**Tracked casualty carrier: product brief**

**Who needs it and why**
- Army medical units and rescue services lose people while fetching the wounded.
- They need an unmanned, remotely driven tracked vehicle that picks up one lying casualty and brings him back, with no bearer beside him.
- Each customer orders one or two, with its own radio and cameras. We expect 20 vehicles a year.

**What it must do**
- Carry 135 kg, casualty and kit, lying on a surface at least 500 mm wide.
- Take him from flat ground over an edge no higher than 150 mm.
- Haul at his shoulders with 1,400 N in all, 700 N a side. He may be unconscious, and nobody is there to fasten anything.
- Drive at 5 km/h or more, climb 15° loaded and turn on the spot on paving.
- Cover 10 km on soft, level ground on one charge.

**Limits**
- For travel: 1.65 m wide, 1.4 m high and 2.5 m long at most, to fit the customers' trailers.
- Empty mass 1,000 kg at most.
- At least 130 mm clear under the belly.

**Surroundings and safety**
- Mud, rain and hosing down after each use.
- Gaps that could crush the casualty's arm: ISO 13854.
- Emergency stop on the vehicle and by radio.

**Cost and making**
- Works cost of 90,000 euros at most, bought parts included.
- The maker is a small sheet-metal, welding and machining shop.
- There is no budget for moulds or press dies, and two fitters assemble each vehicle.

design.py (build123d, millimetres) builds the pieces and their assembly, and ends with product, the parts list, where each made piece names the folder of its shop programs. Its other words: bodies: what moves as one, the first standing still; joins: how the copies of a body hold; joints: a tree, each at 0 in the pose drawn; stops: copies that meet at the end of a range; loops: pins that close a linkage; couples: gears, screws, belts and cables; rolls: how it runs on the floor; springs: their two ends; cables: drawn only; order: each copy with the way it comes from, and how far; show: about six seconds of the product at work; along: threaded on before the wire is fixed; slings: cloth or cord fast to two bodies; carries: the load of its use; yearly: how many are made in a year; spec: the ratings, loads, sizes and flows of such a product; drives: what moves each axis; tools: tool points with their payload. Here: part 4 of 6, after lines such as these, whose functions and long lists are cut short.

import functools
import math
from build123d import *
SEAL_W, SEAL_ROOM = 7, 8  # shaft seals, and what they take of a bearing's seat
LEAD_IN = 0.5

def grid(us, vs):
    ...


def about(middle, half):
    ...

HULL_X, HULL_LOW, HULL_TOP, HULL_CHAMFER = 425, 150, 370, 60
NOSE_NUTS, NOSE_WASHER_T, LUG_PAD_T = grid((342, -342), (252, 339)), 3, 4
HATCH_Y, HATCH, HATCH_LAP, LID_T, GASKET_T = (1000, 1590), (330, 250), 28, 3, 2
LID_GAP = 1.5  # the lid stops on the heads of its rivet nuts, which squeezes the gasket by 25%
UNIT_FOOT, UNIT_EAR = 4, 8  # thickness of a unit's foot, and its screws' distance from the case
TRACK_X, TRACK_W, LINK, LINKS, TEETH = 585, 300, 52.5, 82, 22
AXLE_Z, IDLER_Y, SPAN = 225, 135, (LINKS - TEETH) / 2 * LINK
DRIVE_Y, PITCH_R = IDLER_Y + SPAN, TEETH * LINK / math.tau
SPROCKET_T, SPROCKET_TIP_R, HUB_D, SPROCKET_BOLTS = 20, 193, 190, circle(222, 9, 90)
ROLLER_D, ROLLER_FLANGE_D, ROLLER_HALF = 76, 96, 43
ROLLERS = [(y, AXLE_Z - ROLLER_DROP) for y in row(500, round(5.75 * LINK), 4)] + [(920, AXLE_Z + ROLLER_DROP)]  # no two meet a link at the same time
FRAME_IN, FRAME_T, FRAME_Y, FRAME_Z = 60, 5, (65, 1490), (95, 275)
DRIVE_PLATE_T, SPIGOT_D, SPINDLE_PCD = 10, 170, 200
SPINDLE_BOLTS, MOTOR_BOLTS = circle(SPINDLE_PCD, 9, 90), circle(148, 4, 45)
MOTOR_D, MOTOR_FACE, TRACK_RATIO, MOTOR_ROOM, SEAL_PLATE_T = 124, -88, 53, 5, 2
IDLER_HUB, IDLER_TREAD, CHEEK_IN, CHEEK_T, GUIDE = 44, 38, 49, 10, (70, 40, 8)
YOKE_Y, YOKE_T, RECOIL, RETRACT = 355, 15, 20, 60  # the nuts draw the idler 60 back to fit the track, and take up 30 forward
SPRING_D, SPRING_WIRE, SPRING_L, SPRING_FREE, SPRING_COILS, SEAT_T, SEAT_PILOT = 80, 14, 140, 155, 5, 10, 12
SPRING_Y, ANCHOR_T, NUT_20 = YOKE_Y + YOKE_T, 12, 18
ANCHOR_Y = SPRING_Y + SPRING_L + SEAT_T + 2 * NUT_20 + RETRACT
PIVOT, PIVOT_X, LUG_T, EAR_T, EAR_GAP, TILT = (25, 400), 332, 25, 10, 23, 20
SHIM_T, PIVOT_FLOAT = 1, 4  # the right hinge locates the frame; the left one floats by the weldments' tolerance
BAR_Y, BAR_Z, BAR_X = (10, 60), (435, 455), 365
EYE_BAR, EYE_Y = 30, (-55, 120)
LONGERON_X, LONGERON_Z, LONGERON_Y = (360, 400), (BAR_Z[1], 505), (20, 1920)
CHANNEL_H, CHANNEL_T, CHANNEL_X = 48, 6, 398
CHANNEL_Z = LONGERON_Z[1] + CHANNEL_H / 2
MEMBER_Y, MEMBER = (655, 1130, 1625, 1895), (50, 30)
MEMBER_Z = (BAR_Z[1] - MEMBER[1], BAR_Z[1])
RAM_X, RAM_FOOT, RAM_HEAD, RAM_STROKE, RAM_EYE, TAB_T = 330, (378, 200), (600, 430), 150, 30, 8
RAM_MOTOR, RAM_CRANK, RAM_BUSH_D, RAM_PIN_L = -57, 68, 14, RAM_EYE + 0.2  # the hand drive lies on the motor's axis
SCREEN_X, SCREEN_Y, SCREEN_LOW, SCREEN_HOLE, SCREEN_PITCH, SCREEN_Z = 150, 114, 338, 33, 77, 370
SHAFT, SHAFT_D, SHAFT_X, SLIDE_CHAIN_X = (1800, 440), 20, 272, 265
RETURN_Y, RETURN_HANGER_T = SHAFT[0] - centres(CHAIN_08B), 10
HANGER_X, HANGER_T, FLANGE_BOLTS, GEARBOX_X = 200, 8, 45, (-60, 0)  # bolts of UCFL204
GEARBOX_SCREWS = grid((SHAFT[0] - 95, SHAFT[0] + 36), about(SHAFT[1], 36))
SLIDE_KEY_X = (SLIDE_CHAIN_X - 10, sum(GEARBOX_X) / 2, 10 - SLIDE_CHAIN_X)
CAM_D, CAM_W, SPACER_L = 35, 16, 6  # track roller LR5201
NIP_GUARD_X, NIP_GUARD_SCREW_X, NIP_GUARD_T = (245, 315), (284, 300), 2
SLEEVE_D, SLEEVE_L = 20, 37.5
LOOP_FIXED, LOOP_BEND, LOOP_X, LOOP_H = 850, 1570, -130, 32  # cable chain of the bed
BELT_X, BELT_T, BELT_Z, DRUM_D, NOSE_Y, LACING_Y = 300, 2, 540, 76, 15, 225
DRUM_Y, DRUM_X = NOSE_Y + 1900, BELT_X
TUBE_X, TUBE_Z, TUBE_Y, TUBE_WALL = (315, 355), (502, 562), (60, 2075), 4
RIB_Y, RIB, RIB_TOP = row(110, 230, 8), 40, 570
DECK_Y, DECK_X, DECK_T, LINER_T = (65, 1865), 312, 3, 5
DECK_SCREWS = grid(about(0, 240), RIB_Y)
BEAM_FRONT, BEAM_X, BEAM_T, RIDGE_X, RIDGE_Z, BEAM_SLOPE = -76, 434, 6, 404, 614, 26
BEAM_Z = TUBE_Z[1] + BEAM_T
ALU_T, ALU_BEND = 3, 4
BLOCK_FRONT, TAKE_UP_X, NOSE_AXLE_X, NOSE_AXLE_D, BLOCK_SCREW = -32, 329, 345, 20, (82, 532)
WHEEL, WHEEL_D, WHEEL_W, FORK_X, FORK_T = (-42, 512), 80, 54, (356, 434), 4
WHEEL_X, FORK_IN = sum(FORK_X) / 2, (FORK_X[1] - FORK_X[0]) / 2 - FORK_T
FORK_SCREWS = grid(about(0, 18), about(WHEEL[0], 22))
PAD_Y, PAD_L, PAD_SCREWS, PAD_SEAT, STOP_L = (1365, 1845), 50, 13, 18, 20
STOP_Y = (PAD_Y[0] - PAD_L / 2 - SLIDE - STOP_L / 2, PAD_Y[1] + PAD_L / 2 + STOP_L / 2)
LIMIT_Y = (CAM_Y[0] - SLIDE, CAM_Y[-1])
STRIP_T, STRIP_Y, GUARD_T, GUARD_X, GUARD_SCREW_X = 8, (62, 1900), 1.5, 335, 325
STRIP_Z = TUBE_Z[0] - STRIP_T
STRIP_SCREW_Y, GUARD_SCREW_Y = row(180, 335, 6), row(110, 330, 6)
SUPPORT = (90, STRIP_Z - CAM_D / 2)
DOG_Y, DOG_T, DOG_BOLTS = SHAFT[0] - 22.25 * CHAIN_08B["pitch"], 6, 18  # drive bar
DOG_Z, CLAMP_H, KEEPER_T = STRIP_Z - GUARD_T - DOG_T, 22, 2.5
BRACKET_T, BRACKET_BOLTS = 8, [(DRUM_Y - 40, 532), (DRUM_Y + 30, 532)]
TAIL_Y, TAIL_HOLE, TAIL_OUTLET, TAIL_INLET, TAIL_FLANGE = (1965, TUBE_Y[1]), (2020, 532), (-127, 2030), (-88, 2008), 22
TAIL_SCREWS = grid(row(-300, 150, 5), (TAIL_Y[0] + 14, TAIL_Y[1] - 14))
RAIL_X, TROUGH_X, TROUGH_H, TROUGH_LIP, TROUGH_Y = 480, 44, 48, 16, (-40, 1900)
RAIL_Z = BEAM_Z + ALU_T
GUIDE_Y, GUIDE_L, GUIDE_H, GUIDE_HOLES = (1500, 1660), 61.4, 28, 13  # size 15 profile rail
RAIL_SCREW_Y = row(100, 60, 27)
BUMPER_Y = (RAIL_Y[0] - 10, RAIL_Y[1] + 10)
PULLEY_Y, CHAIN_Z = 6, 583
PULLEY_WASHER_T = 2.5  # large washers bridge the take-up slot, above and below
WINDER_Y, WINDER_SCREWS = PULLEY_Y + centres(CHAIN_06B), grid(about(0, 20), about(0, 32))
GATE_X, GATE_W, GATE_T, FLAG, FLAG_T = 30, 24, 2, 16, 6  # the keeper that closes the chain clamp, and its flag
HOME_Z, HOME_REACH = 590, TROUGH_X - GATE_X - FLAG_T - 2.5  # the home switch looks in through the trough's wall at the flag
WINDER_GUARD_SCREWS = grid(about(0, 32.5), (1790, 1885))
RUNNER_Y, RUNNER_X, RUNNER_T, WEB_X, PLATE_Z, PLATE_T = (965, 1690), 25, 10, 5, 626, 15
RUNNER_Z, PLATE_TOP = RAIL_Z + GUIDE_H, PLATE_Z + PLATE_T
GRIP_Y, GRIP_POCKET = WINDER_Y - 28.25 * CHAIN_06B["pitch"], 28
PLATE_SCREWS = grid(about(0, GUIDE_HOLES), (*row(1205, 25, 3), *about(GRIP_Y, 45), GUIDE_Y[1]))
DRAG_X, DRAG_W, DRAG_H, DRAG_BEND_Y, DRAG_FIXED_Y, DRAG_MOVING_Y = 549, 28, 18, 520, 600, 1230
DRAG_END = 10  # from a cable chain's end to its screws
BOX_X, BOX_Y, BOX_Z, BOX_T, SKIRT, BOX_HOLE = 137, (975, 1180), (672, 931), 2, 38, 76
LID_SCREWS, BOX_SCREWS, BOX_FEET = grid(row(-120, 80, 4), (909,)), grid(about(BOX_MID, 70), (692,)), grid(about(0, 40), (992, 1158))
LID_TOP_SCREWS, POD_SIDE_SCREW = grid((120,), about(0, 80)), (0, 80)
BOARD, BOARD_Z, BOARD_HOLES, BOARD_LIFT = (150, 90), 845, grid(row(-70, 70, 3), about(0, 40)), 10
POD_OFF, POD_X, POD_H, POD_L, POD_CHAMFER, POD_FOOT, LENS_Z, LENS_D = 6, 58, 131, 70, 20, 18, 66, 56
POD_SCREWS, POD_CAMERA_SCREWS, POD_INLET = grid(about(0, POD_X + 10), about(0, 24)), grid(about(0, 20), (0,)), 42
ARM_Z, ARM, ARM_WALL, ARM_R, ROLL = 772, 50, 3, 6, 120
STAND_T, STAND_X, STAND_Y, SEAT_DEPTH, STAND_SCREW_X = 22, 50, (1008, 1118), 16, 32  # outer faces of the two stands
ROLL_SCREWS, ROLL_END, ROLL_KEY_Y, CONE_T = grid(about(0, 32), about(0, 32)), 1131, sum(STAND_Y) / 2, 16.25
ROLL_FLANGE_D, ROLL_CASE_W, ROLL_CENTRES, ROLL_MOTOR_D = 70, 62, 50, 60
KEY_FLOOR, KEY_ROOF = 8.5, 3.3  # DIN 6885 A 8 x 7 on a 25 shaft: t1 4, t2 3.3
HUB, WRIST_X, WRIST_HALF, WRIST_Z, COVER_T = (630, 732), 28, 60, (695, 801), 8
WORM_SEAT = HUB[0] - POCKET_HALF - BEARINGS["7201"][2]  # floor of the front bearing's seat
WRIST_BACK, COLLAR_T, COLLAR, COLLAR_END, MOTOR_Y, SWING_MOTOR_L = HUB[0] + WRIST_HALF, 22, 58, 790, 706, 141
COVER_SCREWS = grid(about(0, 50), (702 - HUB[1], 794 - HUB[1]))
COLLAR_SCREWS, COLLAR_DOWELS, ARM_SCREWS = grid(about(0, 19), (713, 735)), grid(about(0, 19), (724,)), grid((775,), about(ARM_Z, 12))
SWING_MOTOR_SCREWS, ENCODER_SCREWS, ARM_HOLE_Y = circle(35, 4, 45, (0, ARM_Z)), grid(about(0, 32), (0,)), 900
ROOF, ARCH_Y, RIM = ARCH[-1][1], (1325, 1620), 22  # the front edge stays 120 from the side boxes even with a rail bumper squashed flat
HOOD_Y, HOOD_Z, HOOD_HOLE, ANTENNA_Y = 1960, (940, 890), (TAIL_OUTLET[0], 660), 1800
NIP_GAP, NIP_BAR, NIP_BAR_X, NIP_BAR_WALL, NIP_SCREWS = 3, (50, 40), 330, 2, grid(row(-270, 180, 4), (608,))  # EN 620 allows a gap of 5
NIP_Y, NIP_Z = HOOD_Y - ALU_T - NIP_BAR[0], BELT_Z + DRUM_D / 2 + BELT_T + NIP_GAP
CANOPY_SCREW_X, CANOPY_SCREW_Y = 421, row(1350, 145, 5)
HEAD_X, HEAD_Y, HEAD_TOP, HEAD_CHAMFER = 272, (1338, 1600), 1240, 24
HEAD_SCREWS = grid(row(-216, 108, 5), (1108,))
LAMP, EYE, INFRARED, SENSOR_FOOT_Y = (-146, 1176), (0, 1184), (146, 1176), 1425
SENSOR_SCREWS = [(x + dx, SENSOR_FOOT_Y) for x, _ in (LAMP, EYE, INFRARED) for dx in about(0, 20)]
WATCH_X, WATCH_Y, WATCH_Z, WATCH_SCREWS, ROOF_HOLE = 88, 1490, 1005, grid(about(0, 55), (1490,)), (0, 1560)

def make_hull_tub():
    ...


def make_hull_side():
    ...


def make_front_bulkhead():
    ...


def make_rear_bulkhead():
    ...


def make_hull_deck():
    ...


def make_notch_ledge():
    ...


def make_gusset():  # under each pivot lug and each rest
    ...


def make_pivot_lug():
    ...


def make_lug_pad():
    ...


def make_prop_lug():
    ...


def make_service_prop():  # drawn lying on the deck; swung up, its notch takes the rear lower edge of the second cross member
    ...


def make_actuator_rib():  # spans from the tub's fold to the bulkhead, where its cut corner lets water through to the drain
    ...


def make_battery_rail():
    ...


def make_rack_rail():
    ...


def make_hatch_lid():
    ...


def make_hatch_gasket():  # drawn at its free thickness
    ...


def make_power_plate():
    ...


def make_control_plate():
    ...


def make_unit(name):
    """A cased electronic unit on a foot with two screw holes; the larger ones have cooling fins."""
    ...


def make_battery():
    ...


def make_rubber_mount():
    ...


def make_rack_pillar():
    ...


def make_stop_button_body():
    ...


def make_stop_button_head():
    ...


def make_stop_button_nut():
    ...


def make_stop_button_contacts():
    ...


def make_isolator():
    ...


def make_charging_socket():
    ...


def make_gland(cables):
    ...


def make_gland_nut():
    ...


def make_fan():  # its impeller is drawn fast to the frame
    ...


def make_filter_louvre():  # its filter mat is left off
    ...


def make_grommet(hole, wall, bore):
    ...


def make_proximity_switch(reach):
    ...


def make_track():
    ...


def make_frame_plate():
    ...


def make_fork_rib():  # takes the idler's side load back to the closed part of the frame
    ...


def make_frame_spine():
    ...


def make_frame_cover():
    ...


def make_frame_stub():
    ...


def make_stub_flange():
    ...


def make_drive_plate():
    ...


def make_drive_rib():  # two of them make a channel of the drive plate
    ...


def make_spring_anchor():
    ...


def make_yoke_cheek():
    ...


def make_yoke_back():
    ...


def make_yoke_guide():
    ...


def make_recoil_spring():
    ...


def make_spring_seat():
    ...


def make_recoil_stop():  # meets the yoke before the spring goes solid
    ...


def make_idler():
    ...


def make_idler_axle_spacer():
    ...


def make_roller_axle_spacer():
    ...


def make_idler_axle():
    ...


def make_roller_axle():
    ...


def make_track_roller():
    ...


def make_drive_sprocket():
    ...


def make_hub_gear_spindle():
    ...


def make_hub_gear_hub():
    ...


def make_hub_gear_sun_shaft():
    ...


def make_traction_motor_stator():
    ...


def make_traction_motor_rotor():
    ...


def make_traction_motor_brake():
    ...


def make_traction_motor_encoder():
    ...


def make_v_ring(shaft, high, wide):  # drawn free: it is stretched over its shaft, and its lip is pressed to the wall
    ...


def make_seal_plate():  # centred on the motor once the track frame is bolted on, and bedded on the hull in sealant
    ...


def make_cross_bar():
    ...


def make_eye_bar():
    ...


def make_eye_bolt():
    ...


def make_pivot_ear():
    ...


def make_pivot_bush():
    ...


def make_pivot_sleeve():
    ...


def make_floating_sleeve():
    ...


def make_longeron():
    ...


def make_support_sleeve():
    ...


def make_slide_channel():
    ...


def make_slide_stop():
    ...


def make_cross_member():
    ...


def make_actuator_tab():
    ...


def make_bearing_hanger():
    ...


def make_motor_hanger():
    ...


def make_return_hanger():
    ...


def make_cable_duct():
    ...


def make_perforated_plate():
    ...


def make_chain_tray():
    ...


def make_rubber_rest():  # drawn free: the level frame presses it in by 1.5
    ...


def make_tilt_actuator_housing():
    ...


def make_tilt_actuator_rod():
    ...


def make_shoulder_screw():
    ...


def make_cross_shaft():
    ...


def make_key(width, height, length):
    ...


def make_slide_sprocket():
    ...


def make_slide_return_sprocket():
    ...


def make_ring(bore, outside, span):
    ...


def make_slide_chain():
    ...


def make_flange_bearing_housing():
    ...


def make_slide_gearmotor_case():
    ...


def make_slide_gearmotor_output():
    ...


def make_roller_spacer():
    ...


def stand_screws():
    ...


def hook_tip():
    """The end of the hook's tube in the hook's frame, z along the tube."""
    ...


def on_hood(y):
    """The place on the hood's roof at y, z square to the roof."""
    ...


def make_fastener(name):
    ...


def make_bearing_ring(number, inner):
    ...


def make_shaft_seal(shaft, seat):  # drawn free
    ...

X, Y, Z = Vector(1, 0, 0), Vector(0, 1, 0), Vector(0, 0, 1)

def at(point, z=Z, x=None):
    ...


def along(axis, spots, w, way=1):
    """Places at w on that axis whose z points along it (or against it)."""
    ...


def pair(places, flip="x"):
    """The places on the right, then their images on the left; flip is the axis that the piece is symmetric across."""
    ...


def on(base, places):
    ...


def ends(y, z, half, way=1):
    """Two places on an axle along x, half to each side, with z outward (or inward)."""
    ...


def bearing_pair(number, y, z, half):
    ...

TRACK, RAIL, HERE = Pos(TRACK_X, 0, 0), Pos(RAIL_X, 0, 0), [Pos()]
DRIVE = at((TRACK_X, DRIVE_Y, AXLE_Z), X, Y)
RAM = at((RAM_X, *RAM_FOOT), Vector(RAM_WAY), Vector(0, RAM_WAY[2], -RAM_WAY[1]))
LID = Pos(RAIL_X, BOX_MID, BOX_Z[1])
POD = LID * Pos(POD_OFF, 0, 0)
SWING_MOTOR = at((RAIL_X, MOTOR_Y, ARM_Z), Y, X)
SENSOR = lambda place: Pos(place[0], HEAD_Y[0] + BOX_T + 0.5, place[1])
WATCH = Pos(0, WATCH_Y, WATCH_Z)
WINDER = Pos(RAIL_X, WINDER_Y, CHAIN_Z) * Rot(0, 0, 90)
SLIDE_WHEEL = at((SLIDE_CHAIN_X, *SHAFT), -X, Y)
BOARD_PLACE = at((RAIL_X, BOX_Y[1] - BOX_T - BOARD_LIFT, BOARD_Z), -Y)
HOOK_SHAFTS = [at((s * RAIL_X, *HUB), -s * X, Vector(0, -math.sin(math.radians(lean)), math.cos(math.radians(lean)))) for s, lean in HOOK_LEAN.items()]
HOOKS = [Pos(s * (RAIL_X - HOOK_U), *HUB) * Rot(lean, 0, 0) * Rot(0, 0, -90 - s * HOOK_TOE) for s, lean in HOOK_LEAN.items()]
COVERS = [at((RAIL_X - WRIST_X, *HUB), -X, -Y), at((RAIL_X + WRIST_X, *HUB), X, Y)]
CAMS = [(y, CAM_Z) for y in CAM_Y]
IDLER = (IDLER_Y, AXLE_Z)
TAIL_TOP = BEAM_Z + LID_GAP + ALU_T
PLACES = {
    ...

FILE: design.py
    "Yoke cheek": pair(Pos(TRACK_X + s * (CHEEK_IN + CHEEK_T / 2), *IDLER) for s in (-1, 1)), "Yoke back": pair(Pos(TRACK_X, YOKE_Y, AXLE_Z)),
    "Yoke guide": pair(on(TRACK, ends(*IDLER, CHEEK_IN + CHEEK_T))), "Idler bolt": pair(on(TRACK, ends(*IDLER, CHEEK_IN + CHEEK_T + GUIDE[2]))),
    "Idler": pair(at((TRACK_X, *IDLER), X)), "Idler axle": pair(at((TRACK_X, *IDLER), X)),
    "Idler axle spacer": pair(on(TRACK, ends(*IDLER, IDLER_HUB - SEAL_ROOM))), "Idler seal": pair(on(TRACK, ends(*IDLER, IDLER_HUB - LEAD_IN - SEAL_W))),
    "Roller axle spacer": pair(TRACK * p for roller in ROLLERS for p in ends(*roller, ROLLER_HALF - SEAL_ROOM)),
    "Roller seal": pair(TRACK * p for roller in ROLLERS for p in ends(*roller, ROLLER_HALF - LEAD_IN - SEAL_W)),
    **{f"Idler bearing {ring} ring": pair(on(TRACK, bearing_pair("6205", *IDLER, IDLER_HUB - SEAL_ROOM))) for ring in ("inner", "outer")},
    "Recoil spring": pair(at((TRACK_X, SPRING_Y, AXLE_Z), Y)), "Spring seat": pair(at((TRACK_X, SPRING_Y + SPRING_L, AXLE_Z), Y)),
    "Tension rod": pair(at((TRACK_X, YOKE_Y - NUT_20 - 5, AXLE_Z), -Y)), "Recoil stop": pair(at((TRACK_X, SPRING_Y + RECOIL, AXLE_Z), Y)),
    "Tension nut": pair(at((TRACK_X, y, AXLE_Z), way * Y) for y, way in ((YOKE_Y, -1), (SPRING_Y + SPRING_L + SEAT_T, 1), (ANCHOR_Y, -1), (ANCHOR_Y + ANCHOR_T, 1))),
    "Track roller": pair(along("x", ROLLERS, TRACK_X)), "Roller axle": pair(along("x", ROLLERS, TRACK_X)),
    **{f"Roller bearing {ring} ring": pair(TRACK * p for r in ROLLERS for p in bearing_pair("6204", *r, ROLLER_HALF - SEAL_ROOM)) for ring in ("inner", "outer")},
    "Roller bolt": pair(TRACK * p for r in ROLLERS for p in ends(*r, FRAME_IN + FRAME_T)),
    **{name: pair(DRIVE) for name in ("Drive sprocket", "Hub gear spindle", "Hub gear hub", "Hub gear sun shaft", "Traction motor stator", "Traction motor rotor", "Traction motor brake", "Traction motor encoder")},
    "Sprocket bolt": pair(on(DRIVE, along("z", SPROCKET_BOLTS, SPROCKET_T / 2))),
    "Spindle bolt": pair(on(DRIVE, along("z", SPINDLE_BOLTS, -FRAME_IN - FRAME_T - DRIVE_PLATE_T, -1))),
    "Motor bolt": pair(on(DRIVE, along("z", MOTOR_BOLTS, MOTOR_FACE - 12, -1))),
    "Seal plate": pair(at((HULL_X, DRIVE_Y, AXLE_Z), X)), "V-ring": pair(at((HULL_X + SEAL_PLATE_T, DRIVE_Y, AXLE_Z), X)),

    "Cross bar": [Pos(0, sum(BAR_Y) / 2, sum(BAR_Z) / 2)], "Eye bar": pair(Pos(BAR_X + EYE_BAR / 2, EYE_Y[0], BAR_Z[1] - EYE_BAR / 2)),
    "Eye bolt": pair(at((BAR_X + EYE_BAR / 2, EYE_Y[0], BAR_Z[1] - EYE_BAR / 2), -Y)),
    "Pivot ear": pair(Pos(PIVOT_X + s * (EAR_GAP + EAR_T / 2), 0, 0) for s in (-1, 1)),
    "Pivot bush": pair(on(Pos(PIVOT_X, 0, 0), ends(*PIVOT, LUG_T / 2))), "Pivot shim": pair(on(Pos(PIVOT_X, 0, 0), ends(*PIVOT, EAR_GAP - SHIM_T))),
    "Pivot sleeve": on(Pos(PIVOT_X, 0, 0), ends(*PIVOT, 0)), "Floating sleeve": on(Pos(-PIVOT_X, 0, 0), ends(*PIVOT, 0)),
    "Pivot bolt": pair(at((PIVOT_X - EAR_GAP - EAR_T, *PIVOT), -X)), "Pivot nut": pair(at((PIVOT_X + EAR_GAP + EAR_T, *PIVOT), X)),
    "Longeron": pair(Pos(sum(LONGERON_X) / 2, 0, 0)), "Slide channel": pair(Pos(CHANNEL_X, 0, CHANNEL_Z), "z"),
    "Slide stop": pair((Pos(CHANNEL_X - CHANNEL_T, y, CHANNEL_Z) for y in STOP_Y), "z"),
    "Stop screw": pair(along("x", grid(STOP_Y, about(CHANNEL_Z, 8)), CHANNEL_X)),
    "Limit switch": along("x", grid(LIMIT_Y, (CHANNEL_Z,)), CHANNEL_X), "Home switch": pair(at((RAIL_X + TROUGH_X, GRIP_Y, HOME_Z), X)),
    "Cross member": [Pos(0, y, sum(MEMBER_Z) / 2) for y in MEMBER_Y], "Actuator tab": pair(Pos(RAM_X, 0, 0)),
    "Bearing hanger": pair(Pos(HANGER_X, 0, 0)), "Motor hanger": [Pos(GEARBOX_X[0] - HANGER_T / 2, 0, 0)],
    "Return hanger": pair(Pos(SLIDE_CHAIN_X + CAM_W / 2 + SPACER_L + RETURN_HANGER_T / 2, 0, 0)),
    "Cable duct": HERE, "Perforated plate": HERE, "Chain tray": HERE,
    "Tilt actuator housing": pair(RAM, "y"), "Tilt actuator rod": pair(RAM, "y"),
    "Actuator bolt": pair(along("x", [RAM_FOOT, RAM_HEAD], RAM_X - RAM_EYE / 2, -1)), "Actuator nut": pair(along("x", [RAM_FOOT, RAM_HEAD], RAM_X - RAM_EYE / 2 + RAM_PIN_L)),
    "Actuator bush": pair(along("x", [RAM_FOOT, RAM_HEAD], RAM_X, -1)),
    "Cross shaft": [at((0, *SHAFT), X, Y)], "Shaft key": [at((x, SHAFT[0] + SHAFT_D / 2 - 3.5, SHAFT[1]), X, Y) for x in SLIDE_KEY_X],
    "Slide sprocket": pair(SLIDE_WHEEL, "y"), "Slide set screw": pair(at((SLIDE_CHAIN_X - 16, SHAFT[0] + SHAFT_D / 2 + 2.5 + 10, SHAFT[1]), Y)),
    "Slide chain": pair(SLIDE_WHEEL, "z"), "Slide return sprocket": pair(at((SLIDE_CHAIN_X, RETURN_Y, SHAFT[1]), -X, Y), "z"),
    "Slide return bearing": pair(at((SLIDE_CHAIN_X, RETURN_Y, SHAFT[1]), X)), "Return bolt": pair(at((SLIDE_CHAIN_X - CAM_W / 2, RETURN_Y, SHAFT[1]), -X)),
    "Return nut": pair(at((SLIDE_CHAIN_X + CAM_W / 2 + SPACER_L + RETURN_HANGER_T, RETURN_Y, SHAFT[1]), X)),
    "Return spacer": pair(at((SLIDE_CHAIN_X + CAM_W / 2 + SPACER_L, RETURN_Y, SHAFT[1]), -X)),
    **{f"Flange bearing {part}": pair(at((HANGER_X + HANGER_T / 2, *SHAFT), X)) for part in ("housing", "insert")},
    "Flange bearing bolt": pair(along("x", grid(about(SHAFT[0], FLANGE_BOLTS), SHAFT[1:]), HANGER_X + HANGER_T / 2 + 12)),
    "Slide gearmotor case": HERE, "Slide gearmotor output": [at((sum(GEARBOX_X) / 2, *SHAFT), X, Y)],
    "Gearmotor screw": along("x", GEARBOX_SCREWS, GEARBOX_X[0] - HANGER_T, -1),
    "Support spacer": pair(at((LONGERON_X[0], *SUPPORT), -X)), "Support bolt": pair(at((LONGERON_X[0] - SPACER_L - CAM_W, *SUPPORT), -X)), "Support nut": pair(at((LONGERON_X[1], *SUPPORT), X)),
    "Support sleeve": pair(at((LONGERON_X[0], *SUPPORT), X)),
    **{f"Support roller {ring} ring": pair(at((LONGERON_X[0] - SPACER_L, *SUPPORT), -X)) for ring in ("inner", "outer")},
    "Nip guard": pair(Pos(0, 0, SHAFT[1]), "z"), "Nip guard screw": pair(along("y", grid(NIP_GUARD_SCREW_X, SHAFT[1:]), MEMBER_Y[3] - MEMBER[0] / 2 - NIP_GUARD_T, -1)),
    "Bed cable chain": [at((LOOP_X / 2, LOOP_BEND, (DOG_Z + BAR_Z[1] + 1.5) / 2), -X, -Z)],
    "Chain tray screw": along("z", grid(about(0, 6), (LOOP_FIXED - DRAG_END,)), BAR_Z[1] + 1.5 + 3), "Bed chain screw": along("z", grid(about(LOOP_X, 6), (DOG_Y - DRAG_END,)), DOG_Z - 3, -1),

    "Right bed tube": HERE, "Left bed tube": HERE, "Right beam cover": HERE, "Left beam cover": HERE, "Right nose block": HERE, "Left nose block": HERE,
    "Bed rib": [Pos(0, y, RIB_TOP - RIB / 2) for y in RIB_Y], "Beam floor": pair(Pos(0, 0, BEAM_Z - BEAM_T / 2), "z"),
    "Nose block screw": pair(at((TUBE_X[1], *BLOCK_SCREW), X)), "Take-up screw": pair(at((TAKE_UP_X, BLOCK_FRONT - 2, BELT_Z), -Y)), "Take-up washer": pair(at((TAKE_UP_X, BLOCK_FRONT, BELT_Z), -Y)),
    "Nose axle": [at((0, NOSE_Y, BELT_Z), X, Z)], "Nose tube": [at((0, NOSE_Y, BELT_Z), X)], "Nose cap": ends(NOSE_Y, BELT_Z, DRUM_X), "Nose disc": ends(NOSE_Y, BELT_Z, DRUM_X),
    **{f"Nose bearing {ring} ring": bearing_pair("6004", NOSE_Y, BELT_Z, DRUM_X) for ring in ("inner", "outer")},
    "Drum motor shell": [at((0, DRUM_Y, BELT_Z), X, Y)], "Drum motor core": [at((0, DRUM_Y, BELT_Z), X, Y)],
    "Drum bracket": pair(Pos(TUBE_X[0] - BRACKET_T / 2, 0, 0)), "Drum bracket bolt": pair(along("x", BRACKET_BOLTS, TUBE_X[0] + TUBE_WALL)),
    "Belt": HERE, "Belt lacing": [Pos(0, LACING_Y, BELT_Z + DRUM_D / 2 + BELT_T)],
    "Bed deck": [Pos(0, 0, RIB_TOP)], "Deck liner": [Pos(0, 0, RIB_TOP + DECK_T)], "Deck screw": along("z", DECK_SCREWS, RIB_TOP + DECK_T + LINER_T),
    "Right wear strip": [Pos(0, 0, STRIP_Z)], "Left wear strip": [Pos(0, 0, STRIP_Z)], "Strip screw": pair(along("z", grid((sum(TUBE_X) / 2,), STRIP_SCREW_Y), STRIP_Z, -1)),
    "Bottom guard": [Pos(0, 0, STRIP_Z - GUARD_T)], "Guard screw": pair(along("z", grid((GUARD_SCREW_X,), GUARD_SCREW_Y), STRIP_Z - GUARD_T, -1)),
    "Drive bar": [Pos(0, 0, DOG_Z)], "Drive bar screw": pair(along("z", grid((GUARD_SCREW_X,), about(DOG_Y, DOG_BOLTS)), DOG_Z, -1)),
    "Slide clamp": pair(Pos(SLIDE_CHAIN_X, DOG_Y, DOG_Z), "y"), "Slide clamp screw": pair(along("z", grid((SLIDE_CHAIN_X - 17,), about(DOG_Y, 16)), DOG_Z - CLAMP_H - KEEPER_T, -1)),
    "Chain keeper": pair(Pos(SLIDE_CHAIN_X, DOG_Y, DOG_Z - CLAMP_H), "y"),
    "Guide pad": pair(along("x", grid(PAD_Y, (CHANNEL_Z,)), TUBE_X[1])), "Pad screw": pair(along("x", [(y + dy, CHANNEL_Z) for y in PAD_Y for dy in about(0, PAD_SCREWS)], TUBE_X[1] + PAD_SEAT)),
    "Pad sleeve": pair(along("x", [(y + dy, CHANNEL_Z) for y in PAD_Y for dy in about(0, PAD_SCREWS)], TUBE_X[1])),
    "Bed roller spacer": pair(along("x", CAMS, TUBE_X[1])), **{f"Bed roller {ring} ring": pair(along("x", CAMS, TUBE_X[1] + SPACER_L)) for ring in ("inner", "outer")},
    "Bed roller bolt": pair(along("x", CAMS, TUBE_X[1] + SPACER_L + CAM_W)), "Bed roller nut": pair(along("x", CAMS, TUBE_X[1] - TUBE_WALL - SLEEVE_L, -1)),
    "Bed roller sleeve": pair(along("x", CAMS, TUBE_X[1] - TUBE_WALL, -1)),
    "Wheel fork": pair(Pos(WHEEL_X, 0, 0)), "Fork screw": pair(along("z", [(WHEEL_X + dx, y) for dx, y in FORK_SCREWS], TUBE_Z[1] - FORK_T, -1)),
    "Wheel axle spacer": pair(on(Pos(WHEEL_X, 0, 0), ends(*WHEEL, WHEEL_W / 2))),
    "Nose wheel": pair(at((WHEEL_X, *WHEEL), X)), "Wheel axle": pair(at((WHEEL_X, *WHEEL), X)), "Wheel screw": pair(on(Pos(WHEEL_X, 0, 0), ends(*WHEEL, FORK_IN + FORK_T))),
    **{f"Wheel bearing {ring} ring": pair(on(Pos(WHEEL_X, 0, 0), bearing_pair("6002", *WHEEL, WHEEL_W / 2))) for ring in ("inner", "outer")},
    "Tail tray": HERE, "Tail ledge": pair(Pos(TUBE_X[0] - TAIL_FLANGE / 2, 0, 0)), "Tail gasket": [Pos(0, 0, BEAM_Z)],
    "Tail lid": [Pos(0, 0, TAIL_TOP - ALU_T)], "Tail lid screw": along("z", TAIL_SCREWS, TAIL_TOP),

    "Winder guard": pair(RAIL), "Winder guard screw": pair(on(RAIL, along("z", WINDER_GUARD_SCREWS, BEAM_Z + TROUGH_H + BOX_T))),
    "Rail trough": pair(RAIL), "Profile rail": pair(Pos(RAIL_X, 0, RAIL_Z)), "Rail screw": pair(along("z", grid((RAIL_X,), RAIL_SCREW_Y), RAIL_Z + 9.7)),
    "Rail block": pair(Pos(RAIL_X, y, RAIL_Z) for y in GUIDE_Y), "Rail bumper": pair(Pos(RAIL_X, y, RAIL_Z) for y in BUMPER_Y), "Bumper screw": pair(along("z", grid((RAIL_X,), BUMPER_Y), RAIL_Z + 20)),
    "Carriage gearmotor case": pair(Pos(RAIL_X, WINDER_Y, TUBE_Z[1])), "Carriage gearmotor shaft": pair(Pos(RAIL_X, WINDER_Y, TUBE_Z[1]) * Rot(0, 0, 90), "y"),
    "Carriage motor screw": pair(along("z", [(RAIL_X + dx, WINDER_Y + dy) for dx, dy in WINDER_SCREWS], RAIL_Z)),
    "Carriage sprocket": pair(WINDER, "y"), "Carriage set screw": pair(at((RAIL_X, WINDER_Y + 9.5 + 6, CHAIN_Z + 14), Y)), "Carriage chain": pair(WINDER, "z"),
    "Carriage return sprocket": pair(Pos(RAIL_X, PULLEY_Y, CHAIN_Z) * Rot(0, 0, 90), "z"), "Carriage return bearing": pair(Pos(RAIL_X, PULLEY_Y, CHAIN_Z)),
    "Pulley screw": pair(Pos(RAIL_X, PULLEY_Y, CHAIN_Z + 5)), "Pulley nut": pair(at((RAIL_X, PULLEY_Y, TUBE_Z[1] - PULLEY_WASHER_T), -Z)),
    "Pulley washer": pair([Pos(RAIL_X, PULLEY_Y, RAIL_Z), at((RAIL_X, PULLEY_Y, TUBE_Z[1]), -Z)]),
    "Carriage cable chain": pair(Pos(DRAG_X, DRAG_BEND_Y, (PLATE_TOP + BEAM_Z + DRAG_H) / 2)),
    "Beam chain screw": pair(along("z", grid(about(DRAG_X, 6), (DRAG_FIXED_Y + DRAG_END,)), BEAM_Z + 3)),
    "Carriage chain screw": pair(along("z", grid(about(DRAG_X, 6), (DRAG_MOVING_Y + DRAG_END,)), PLATE_TOP + 3)),

    "Runner": pair(RAIL), "Runner screw": pair(along("z", [(RAIL_X + dx, y + dy) for y in GUIDE_Y for dx, dy in grid(about(0, GUIDE_HOLES), about(0, GUIDE_HOLES))], RUNNER_Z + RUNNER_T)),
    "Carriage clamp": pair(Pos(RAIL_X, GRIP_Y, RUNNER_Z), "y"), "Carriage clamp screw": pair(along("z", grid((RAIL_X + GUIDE_HOLES,), about(GRIP_Y, 16)), RUNNER_Z + RUNNER_T)),
    "Carriage keeper": pair(Pos(RAIL_X, GRIP_Y, RUNNER_Z), "y"), "Home flag": pair(Pos(RAIL_X + GATE_X, GRIP_Y, HOME_Z), "y"),
    "Keeper screw": pair(Pos(RAIL_X + GUIDE_HOLES, GRIP_Y, RUNNER_Z + RUNNER_T + GATE_T)),
    "Carriage plate": pair(Pos(RAIL_X, 0, PLATE_Z + PLATE_T / 2), "z"), "Plate screw": pair(on(RAIL, along("z", PLATE_SCREWS, PLATE_TOP))),
    "Box spacer": pair(on(RAIL, along("z", BOX_FEET, PLATE_TOP))), "Box foot screw": pair(on(RAIL, along("z", BOX_FEET, BOX_Z[0] + BOX_T))),
    "Box back": pair(RAIL), "Box front": pair(RAIL), "Box lid": pair(LID, "y"),
    "Stand gasket": pair(Pos(RAIL_X, 0, BOX_Z[0] + BOX_T)), "Arm seal": pair(at((RAIL_X, BOX_Y[0] + BOX_T, ARM_Z), Y)),
    "Lid top screw": pair(on(LID, along("z", LID_TOP_SCREWS, 0))), "Pod side screw": pair(on(POD, along("x", [POD_SIDE_SCREW], -POD_X, -1))),
    "Box screw": pair(RAIL * p for y, z in BOX_SCREWS for p in ends(y, z, BOX_X)),
    "Box lid screw": pair(on(RAIL, along("y", LID_SCREWS, BOX_Y[0] - BOX_T, -1) + along("y", LID_SCREWS, BOX_Y[1] + BOX_T))),
    "Hook driver board": pair(BOARD_PLACE), "Board pillar": pair(on(BOARD_PLACE, along("z", BOARD_HOLES, -BOARD_LIFT))), "Pillar screw": pair(on(BOARD_PLACE, along("z", BOARD_HOLES, -BOARD_LIFT - BOX_T, -1))),
    "Board screw": pair(on(BOARD_PLACE, along("z", BOARD_HOLES, 1.6))),
    "Pod shell": pair(POD, "y"), "Pod front": pair(POD * Pos(0, (BOX_T - POD_L) / 2, 0)), "Pod back": pair(POD * Pos(0, (POD_L - BOX_T) / 2, 0)),
    "Pod screw": pair(on(POD, along("z", POD_SCREWS, BOX_T))), "Pod camera": pair(POD), "Pod camera lens": pair(POD * at((0, BOX_T + 6.5 - POD_L / 2, LENS_Z), -Y)),
    "Pod camera screw": pair(on(POD, along("z", POD_CAMERA_SCREWS, -BOX_T, -1))),
    "Bearing stand": pair([at((RAIL_X, STAND_Y[0], ARM_Z), -Y, X), at((RAIL_X, STAND_Y[1], ARM_Z), Y, -X)]),
    "Stand screw": pair(on(RAIL, along("z", stand_screws(), PLATE_Z, -1))),
    **{f"Roll bearing {ring}": pair([at((RAIL_X, STAND_Y[0] + SEAT_DEPTH, ARM_Z), -Y), at((RAIL_X, STAND_Y[1] - SEAT_DEPTH, ARM_Z), Y)]) for ring in ("cup", "cone")},
    "Roll shaft": pair(at((RAIL_X, 0, ARM_Z), Y, Z), "y"), "Roll key": pair(at((RAIL_X, ROLL_KEY_Y, ARM_Z + KEY_FLOOR), Y, Z), "y"),
    "Shaft nut": pair(at((RAIL_X, STAND_Y[1] - SEAT_DEPTH + CONE_T, ARM_Z), Y)),
    "Roll gearmotor case": pair(Pos(RAIL_X, STAND_Y[1] - STAND_T - ROLL_CASE_W / 2, ARM_Z), "y"), "Roll gearmotor output": pair(at((RAIL_X, ROLL_KEY_Y, ARM_Z), Y, Z), "y"),
    "Roll motor screw": pair(along("y", [(RAIL_X + u, ARM_Z + v) for u, v in ROLL_SCREWS], STAND_Y[1])),
    "Arm tube": pair(RAIL), "Arm screw": pair(RAIL * p for y, z in ARM_SCREWS for p in ends(y, z, COLLAR / 2)),
    "Wrist housing": pair(RAIL), "Wrist collar": pair(RAIL), "Wrist cover": pair(COVERS),
    "Cover screw": pair(c * p for c in COVERS for p in along("z", COVER_SCREWS, COVER_T)),
    "Collar screw": pair(on(RAIL, along("y", COLLAR_SCREWS, WRIST_BACK + COLLAR_T))), "Collar dowel": pair(on(RAIL, along("y", COLLAR_DOWELS, WRIST_BACK - 8))),
    "Swing gearmotor case": pair(SWING_MOTOR), "Swing gearmotor shaft": pair(SWING_MOTOR, "y"), "Worm": pair(SWING_MOTOR, "y"),
    "Swing motor screw": pair(on(RAIL, along("y", SWING_MOTOR_SCREWS, WRIST_BACK + 6, -1))),
    **{f"Worm bearing {ring} ring": pair([at((RAIL_X, WRIST_BACK, ARM_Z), -Y), at((RAIL_X, WORM_SEAT, ARM_Z), Y)]) for ring in ("inner", "outer")},
    **{f"Hook bearing {ring} ring": pair(c * at((0, 0, 0), -Z) for c in COVERS) for ring in ("inner", "outer")},
    "Hook seal": pair(COVERS[0] * Pos(0, 0, 1)), "Hook encoder": pair(COVERS[1] * Pos(0, 0, COVER_T)), "Encoder screw": pair(on(COVERS[1], along("z", ENCODER_SCREWS, COVER_T + 3))),
    "Hook shaft": HOOK_SHAFTS, "Worm wheel": HOOK_SHAFTS, "Hook key": [p * Pos(KEY_FLOOR, 0, 0) for p in HOOK_SHAFTS],
    "Hook washer": pair(COVERS[1]), "Hook screw": pair(COVERS[1] * Pos(0, 0, 2)), "Hook": HOOKS, "Hook ball": [p * hook_tip() for p in HOOKS],

    "Canopy": HERE, "Canopy rim": HERE, "Hood": HERE, "Antenna": [on_hood(ANTENNA_Y)],
    "Canopy screw": along("z", grid(about(0, CANOPY_SCREW_X), CANOPY_SCREW_Y), RIDGE_Z + ALU_T),
    "Nip bar": HERE, "Safety edge": [Pos(0, NIP_Y, NIP_Z)], "Nip bar screw": along("y", NIP_SCREWS, HOOD_Y),
    "Sensor box wall": HERE, "Sensor box top": HERE, "Sensor box back": HERE, "Sensor tray": HERE,
    "Sensor box screw": along("y", HEAD_SCREWS, HEAD_Y[0], -1) + along("y", HEAD_SCREWS, HEAD_Y[1]),
    "Sensor nut": along("z", SENSOR_SCREWS, ROOF - ALU_T, -1),
    "Work lamp": [SENSOR(LAMP)], "Work lamp reflector": [SENSOR(LAMP)], "Infrared lamp": [SENSOR(INFRARED)], "Infrared lamp face": [SENSOR(INFRARED)],
    "Main camera": [SENSOR(EYE)], "Main camera lens": [SENSOR(EYE) * at((0, 6, -22), -Y)], "Sensor screw": along("z", SENSOR_SCREWS, ROOF + BOX_T + 3),
    "Camera bracket": HERE, "Bracket screw": along("z", WATCH_SCREWS, ROOF + BOX_T), "Casualty camera": [WATCH],
    "Casualty camera window": [WATCH * Pos(x, -26, -33) for x in about(0, 34)], "Casualty camera screw": [p for z in about(WATCH_Z, 12) for p in ends(WATCH_Y, z, WATCH_X)],
}

# Blind rivet nuts give a full thread in sheet and tube: the screw, its size, and how far its head is from the sheet
RIVET_NUTS = {
    "Hatch nut": ("Hatch screw", 6, LID_GAP + LID_T), "Socket nut": ("Socket screw", 5, 4), "Power unit nut": ("Power unit screw", 4, UNIT_FOOT),
    "Control unit nut": ("Control unit screw", 4, UNIT_FOOT), "Tail unit nut": ("Tail unit screw", 4, UNIT_FOOT), "Tail lid nut": ("Tail lid screw", 5, LID_GAP + ALU_T),
    "Canopy nut": ("Canopy screw", 5, ALU_T), "Deck nut": ("Deck screw", 5, DECK_T + LINER_T), "Strip nut": ("Strip screw", 6, STRIP_T), "Pad nut": ("Pad screw", 6, PAD_SEAT),
    "Box nut": ("Box screw", 4, BOX_T), "Box lid nut": ("Box lid screw", 3, BOX_T), "Pod nut": ("Pod screw", 4, BOX_T), "Bracket nut": ("Bracket screw", 5, BOX_T + ALU_T),
    "Chain tray nut": ("Chain tray screw", 3, 3), "Nip guard nut": ("Nip guard screw", 5, NIP_GUARD_T), "Sensor box nut": ("Sensor box screw", 5, BOX_T),
    "Nip bar nut": ("Nip bar screw", 5, ALU_T), "Lid top nut": ("Lid top screw", 4, 0), "Pod side nut": ("Pod side screw", 4, 0),
}
PLACES.update({nut: [place * Pos(0, 0, -grip) for place in PLACES[screw]] for nut, (screw, _, grip) in RIVET_NUTS.items()})

# Screws that have no lock nut are set with medium thread locker.
FASTENERS = {
    "Nose nut": "ISO4032 M20", "Rest nut": "ISO7040 M8", "Prop bolt": "ISO4017 M10x35", "Prop nut": "ISO7040 M10", "Battery screw": "ISO4762 M8x14", "Hatch screw": "ISO7380 M6x16", "Rack screw": "ISO7380 M6x12", "Power unit screw": "ISO4762 M4x12",
    "Control unit screw": "ISO4762 M4x12", "Tail unit screw": "ISO4762 M4x12", "Socket screw": "ISO7380 M5x16", "Frame bolt": "ISO4017 M16x20", "Idler bolt": "ISO4017 M12x40",
    "Tension rod": "ROD M20x350", "Tension nut": "ISO4032 M20", "Roller bolt": "ISO4017 M12x25", "Sprocket bolt": "ISO4762 M12x40", "Spindle bolt": "ISO4762 M12x30",
    "Motor bolt": "ISO4762 M8x25", "Pivot bolt": "ISO4017 M10x80", "Pivot nut": "ISO7040 M10", "Stop screw": "ISO4762 M8x20", "Fan screw": "ISO4762 M4x30",
    "Actuator nut": "ISO7040 M10", "Slide set screw": "ISO4026 M6x10", "Return bolt": "ISO4762 M12x50", "Return nut": "ISO7040 M12", "Flange bearing bolt": "ISO4762 M10x20",
    "Gearmotor screw": "ISO4762 M8x20", "Support bolt": "ISO4762 M12x80", "Support nut": "ISO7040 M12", "Nose block screw": "ISO7380 M8x16", "Take-up screw": "ISO4762 M8x65",
    "Drum bracket bolt": "ISO7380 M8x12", "Deck screw": "ISO10642 M5x20", "Strip screw": "ISO10642 M6x20", "Guard screw": "ISO7380 M5x8", "Drive bar screw": "ISO10642 M8x16",
    "Slide clamp screw": "ISO7380 M6x30", "Pad screw": "ISO4762 M6x30", "Bed roller bolt": "ISO4762 M12x80", "Bed roller nut": "ISO7040 M12", "Fork screw": "ISO7380 M6x10",
    "Wheel screw": "ISO7380 M8x16", "Tail lid screw": "ISO7380 M5x16", "Rail screw": "ISO4762 M4x20", "Bumper screw": "ISO7380 M5x30", "Carriage motor screw": "ISO7380 M6x20",
    "Carriage set screw": "ISO4026 M5x6", "Pulley screw": "ISO7380 M10x45", "Pulley nut": "ISO7040 M10", "Runner screw": "ISO4762 M4x14", "Carriage clamp screw": "ISO4762 M4x20",
    "Plate screw": "ISO4762 M6x25", "Box foot screw": "ISO4762 M6x45", "Box screw": "ISO7380 M4x10", "Box lid screw": "ISO7380 M3x8", "Board screw": "ISO4762 M3x6",
    "Pod screw": "ISO4762 M4x10", "Pod camera screw": "ISO7380 M4x10", "Stand screw": "ISO10642 M8x30", "Roll motor screw": "ISO4762 M6x30", "Arm screw": "ISO7380 M5x8",
    "Cover screw": "ISO4762 M5x16", "Collar screw": "ISO4762 M8x35", "Collar dowel": "ISO2338 5x20", "Swing motor screw": "ISO4762 M4x16", "Encoder screw": "ISO4762 M3x8",
    "Hook screw": "ISO7380 M8x16", "Canopy screw": "ISO7380 M5x12", "Sensor box screw": "ISO7380 M5x12", "Sensor screw": "ISO4762 M5x16",
    "Sensor nut": "ISO7040 M5", "Bracket screw": "ISO4762 M5x16", "Nip guard screw": "ISO7380 M5x12", "Winder guard screw": "ISO7380 M3x6", "Pillar screw": "ISO7380 M3x6",
    "Casualty camera screw": "ISO4762 M5x10", "Chain tray screw": "ISO7380 M3x10", "Bed chain screw": "ISO7380 M3x8", "Beam chain screw": "ISO7380 M3x8",
    "Carriage chain screw": "ISO7380 M3x10", "Keeper screw": "ISO4762 M4x20", "Nip bar screw": "ISO7380 M5x16", "Lid top screw": "ISO4762 M4x10", "Pod side screw": "ISO4762 M4x10",
}


def copies(name, piece=None):
    piece = piece or make_fastener(FASTENERS[name])
    return [place * piece for place in PLACES[name]]


if __name__ == "__main__":
    assembly = Compound(children=[
        *copies("Hull tub", make_hull_tub()),  # Hull tub
        *copies("Hull side", make_hull_side()),  # Hull side
        *copies("Hull deck", make_hull_deck()),  # Hull deck
        *copies("Notch ledge", make_notch_ledge()),  # Notch ledge
        *copies("Front bulkhead", make_front_bulkhead()),  # Front bulkhead
        *copies("Rear bulkhead", make_rear_bulkhead()),  # Rear bulkhead
        *copies("Pivot lug", make_pivot_lug()),  # Pivot lug
        *copies("Actuator rib", make_actuator_rib()),  # Actuator rib
        *copies("Nose nut"),  # Nose nut
        *copies("Nose washer", make_ring(21, 37, (0, NOSE_WASHER_T))),  # Nose washer
        *copies("Lug pad", make_lug_pad()),  # Lug pad
        *copies("Battery rail", make_battery_rail()),  # Battery rail
        *copies("Rack rail", make_rack_rail()),  # Rack rail
        *copies("Gusset", make_gusset()),  # Gusset
        *copies("Prop lug", make_prop_lug()),  # Prop lug
        *copies("Service prop", make_service_prop()),  # Service prop
        *copies("Prop bolt"),  # Prop bolt
        *copies("Prop nut"),  # Prop nut
        *copies("Battery", make_battery()),  # Battery
        *copies("Battery screw"),  # Battery screw
        *copies("Hatch gasket", make_hatch_gasket()),  # Hatch gasket
        *copies("Hatch lid", make_hatch_lid()),  # Hatch lid
        *copies("Hatch screw"),  # Hatch screw
        *copies("Rubber rest", make_rubber_rest()),  # Rubber rest
        *copies("Rest nut"),  # Rest nut
        *copies("Fan", make_fan()),  # Fan
        *copies("Filter louvre", make_filter_louvre()),  # Filter louvre
        *copies("Fan screw"),  # Fan screw
        *copies("Cable gland", make_gland(3)),  # Cable gland
        *copies("Power gland", make_gland(2)),  # Power gland
        *copies("Lid gland", make_gland(4)),  # Lid gland
        *copies("Gland nut", make_gland_nut()),  # Gland nut
        *copies("Grommet", make_grommet(30, LID_T, 24)),  # Grommet
        *copies("Screen grommet", make_grommet(SCREEN_HOLE, 3, 27)),  # Screen grommet
        *copies("Tube grommet", make_grommet(30, TUBE_WALL, 26)),  # Tube grommet
        *copies("Riser grommet", make_grommet(22, TUBE_WALL, 18)),  # Riser grommet
        *copies("Beam grommet", make_grommet(30, BEAM_T, 24)),  # Beam grommet
        *copies("Box grommet", make_grommet(20, BOX_T, 16)),  # Box grommet
        *copies("Arm grommet", make_grommet(14, ARM_WALL, 10)),  # Arm grommet
        *copies("Blanking plug", make_grommet(22.3, BOX_T, 0)),  # Blanking plug
        *copies("Rubber mount", make_rubber_mount()),  # Rubber mount
        *copies("Rack pillar", make_rack_pillar()),  # Rack pillar
        *copies("Rack screw"),  # Rack screw
        *copies("Power plate", make_power_plate()),  # Power plate
        *copies("Control plate", make_control_plate()),  # Control plate
        *copies("Traction inverter", make_unit("Traction inverter")),  # Traction inverter
        *copies("Main contactor", make_unit("Main contactor")),  # Main contactor
        *copies("Main fuse", make_unit("Main fuse")),  # Main fuse
        *copies("Branch fuses", make_unit("Branch fuses")),  # Branch fuses
        *copies("Precharge unit", make_unit("Precharge unit")),  # Precharge unit
        *copies("Bed fuses", make_unit("Bed fuses")),  # Bed fuses
        *copies("24 V converter", make_unit("24 V converter")),  # 24 V converter
        *copies("Vehicle computer", make_unit("Vehicle computer")),  # Vehicle computer
        *copies("Safety relay", make_unit("Safety relay")),  # Safety relay
        *copies("12 V converter", make_unit("12 V converter")),  # 12 V converter
        *copies("Radio", make_unit("Radio")),  # Radio
        *copies("Inertial unit", make_unit("Inertial unit")),  # Inertial unit
        *copies("Motor driver", make_unit("Motor driver")),  # Motor driver
        *copies("Ethernet switch", make_unit("Ethernet switch")),  # Ethernet switch
        *copies("Power unit screw"),  # Power unit screw
        *copies("Control unit screw"),  # Control unit screw
        *copies("Tail unit screw"),  # Tail unit screw
        *copies("Stop button body", make_stop_button_body()),  # Stop button body
        *copies("Stop button head", make_stop_button_head()),  # Stop button head
        *copies("Stop button nut", make_stop_button_nut()),  # Stop button nut
        *copies("Stop button contacts", make_stop_button_contacts()),  # Stop button contacts
        *copies("Isolator", make_isolator()),  # Isolator
        *copies("Charging socket", make_charging_socket()),  # Charging socket
        *copies("Socket screw"),  # Socket screw
        *copies("Track", make_track()),  # Track
        *copies("Frame plate", make_frame_plate()),  # Frame plate
        *copies("Frame spine", make_frame_spine()),  # Frame spine
        *copies("Frame cover", make_frame_cover()),  # Frame cover
        *copies("Spring anchor", make_spring_anchor()),  # Spring anchor
        *copies("Frame stub", make_frame_stub()),  # Frame stub
        *copies("Stub flange", make_stub_flange()),  # Stub flange
        *copies("Frame bolt"),  # Frame bolt
        *copies("Drive plate", make_drive_plate()),  # Drive plate
        *copies("Drive rib", make_drive_rib()),  # Drive rib
        *copies("Fork rib", make_fork_rib()),  # Fork rib
        *copies("Yoke cheek", make_yoke_cheek()),  # Yoke cheek
        *copies("Yoke back", make_yoke_back()),  # Yoke back
        *copies("Yoke guide", make_yoke_guide()),  # Yoke guide
        *copies("Idler bolt"),  # Idler bolt
        *copies("Idler", make_idler()),  # Idler
        *copies("Idler axle", make_idler_axle()),  # Idler axle
        *copies("Idler axle spacer", make_idler_axle_spacer()),  # Idler axle spacer
        *copies("Roller axle spacer", make_roller_axle_spacer()),  # Roller axle spacer
        *copies("Idler seal", make_shaft_seal(30, 52)),  # Idler seal
        *copies("Roller seal", make_shaft_seal(25, 47)),  # Roller seal
        *copies("Idler bearing inner ring", make_bearing_ring("6205", True)),  # Idler bearing inner ring
        *copies("Idler bearing outer ring", make_bearing_ring("6205", False)),  # Idler bearing outer ring
        *copies("Recoil spring", make_recoil_spring()),  # Recoil spring
        *copies("Spring seat", make_spring_seat()),  # Spring seat
        *copies("Recoil stop", make_recoil_stop()),  # Recoil stop
        *copies("Tension rod"),  # Tension rod
        *copies("Tension nut"),  # Tension nut
        *copies("Track roller", make_track_roller()),  # Track roller
        *copies("Roller axle", make_roller_axle()),  # Roller axle
        *copies("Roller bearing inner ring", make_bearing_ring("6204", True)),  # Roller bearing inner ring
        *copies("Roller bearing outer ring", make_bearing_ring("6204", False)),  # Roller bearing outer ring
        *copies("Roller bolt"),  # Roller bolt
        *copies("Drive sprocket", make_drive_sprocket()),  # Drive sprocket
        *copies("Hub gear spindle", make_hub_gear_spindle()),  # Hub gear spindle
        *copies("Hub gear hub", make_hub_gear_hub()),  # Hub gear hub
        *copies("Hub gear sun shaft", make_hub_gear_sun_shaft()),  # Hub gear sun shaft
        *copies("Traction motor stator", make_traction_motor_stator()),  # Traction motor stator
        *copies("Traction motor rotor", make_traction_motor_rotor()),  # Traction motor rotor
        *copies("Traction motor brake", make_traction_motor_brake()),  # Traction motor brake
        *copies("Traction motor encoder", make_traction_motor_encoder()),  # Traction motor encoder
        *copies("Sprocket bolt"),  # Sprocket bolt
        *copies("Spindle bolt"),  # Spindle bolt
        *copies("Motor bolt"),  # Motor bolt
        *copies("V-ring", make_v_ring(MOTOR_D, 9, 11)),  # V-ring
        *copies("Seal plate", make_seal_plate()),  # Seal plate
        *copies("Cross bar", make_cross_bar()),  # Cross bar
        *copies("Eye bar", make_eye_bar()),  # Eye bar
        *copies("Eye bolt", make_eye_bolt()),  # Eye bolt
        *copies("Pivot ear", make_pivot_ear()),  # Pivot ear
        *copies("Pivot bush", make_pivot_bush()),  # Pivot bush
        *copies("Pivot sleeve", make_pivot_sleeve()),  # Pivot sleeve
        *copies("Floating sleeve", make_floating_sleeve()),  # Floating sleeve
        *copies("Pivot shim", make_ring(10.2, 22, (0, SHIM_T))),  # Pivot shim
        *copies("Pivot bolt"),  # Pivot bolt
        *copies("Pivot nut"),  # Pivot nut
        *copies("Longeron", make_longeron()),  # Longeron
        *copies("Slide channel", make_slide_channel()),  # Slide channel
        *copies("Slide stop", make_slide_stop()),  # Slide stop
        *copies("Stop screw"),  # Stop screw
        *copies("Limit switch", make_proximity_switch(CHANNEL_T)),  # Limit switch
        *copies("Home switch", make_proximity_switch(HOME_REACH)),  # Home switch
        *copies("Cross member", make_cross_member()),  # Cross member
        *copies("Actuator tab", make_actuator_tab()),  # Actuator tab
        *copies("Bearing hanger", make_bearing_hanger()),  # Bearing hanger
        *copies("Motor hanger", make_motor_hanger()),  # Motor hanger
        *copies("Return hanger", make_return_hanger()),  # Return hanger
        *copies("Cable duct", make_cable_duct()),  # Cable duct
        *copies("Perforated plate", make_perforated_plate()),  # Perforated plate
        *copies("Chain tray", make_chain_tray()),  # Chain tray
        *copies("Tilt actuator housing", make_tilt_actuator_housing()),  # Tilt actuator housing
        *copies("Tilt actuator rod", make_tilt_actuator_rod()),  # Tilt actuator rod
        *copies("Actuator bolt", make_shoulder_screw()),  # Actuator bolt
        *copies("Actuator nut"),  # Actuator nut
        *copies("Actuator bush", make_ring(12.02, RAM_BUSH_D, about(0, TAB_T / 2))),  # Actuator bush
        *copies("Cross shaft", make_cross_shaft()),  # Cross shaft
        *copies("Shaft key", make_key(6, 6, 25)),  # Shaft key
        *copies("Slide sprocket", make_slide_sprocket()),  # Slide sprocket
        *copies("Slide set screw"),  # Slide set screw
        *copies("Slide chain", make_slide_chain()),  # Slide chain
        *copies("Slide return sprocket", make_slide_return_sprocket()),  # Slide return sprocket
        *copies("Slide return bearing", make_ring(12, 20, about(0, CAM_W / 2))),  # Slide return bearing
        *copies("Return bolt"),  # Return bolt
        *copies("Return nut"),  # Return nut
        *copies("Return spacer", make_roller_spacer()),  # Return spacer
        *copies("Flange bearing housing", make_flange_bearing_housing()),  # Flange bearing housing
        *copies("Flange bearing insert", make_ring(SHAFT_D, 28.2, (2.3, 33.3))),  # Flange bearing insert
        *copies("Flange bearing bolt"),  # Flange bearing bolt
        *copies("Slide gearmotor case", make_slide_gearmotor_case()),  # Slide gearmotor case
        *copies("Slide gearmotor output", make_slide_gearmotor_output()),  # Slide gearmotor output
        *copies("Gearmotor screw"),  # Gearmotor screw
        *copies("Support spacer", make_roller_spacer()),  # Support spacer
        *copies("Support bolt"),  # Support bolt
        *copies("Support nut"),  # Support nut
        *copies("Support sleeve", make_support_sleeve()),  # Support sleeve
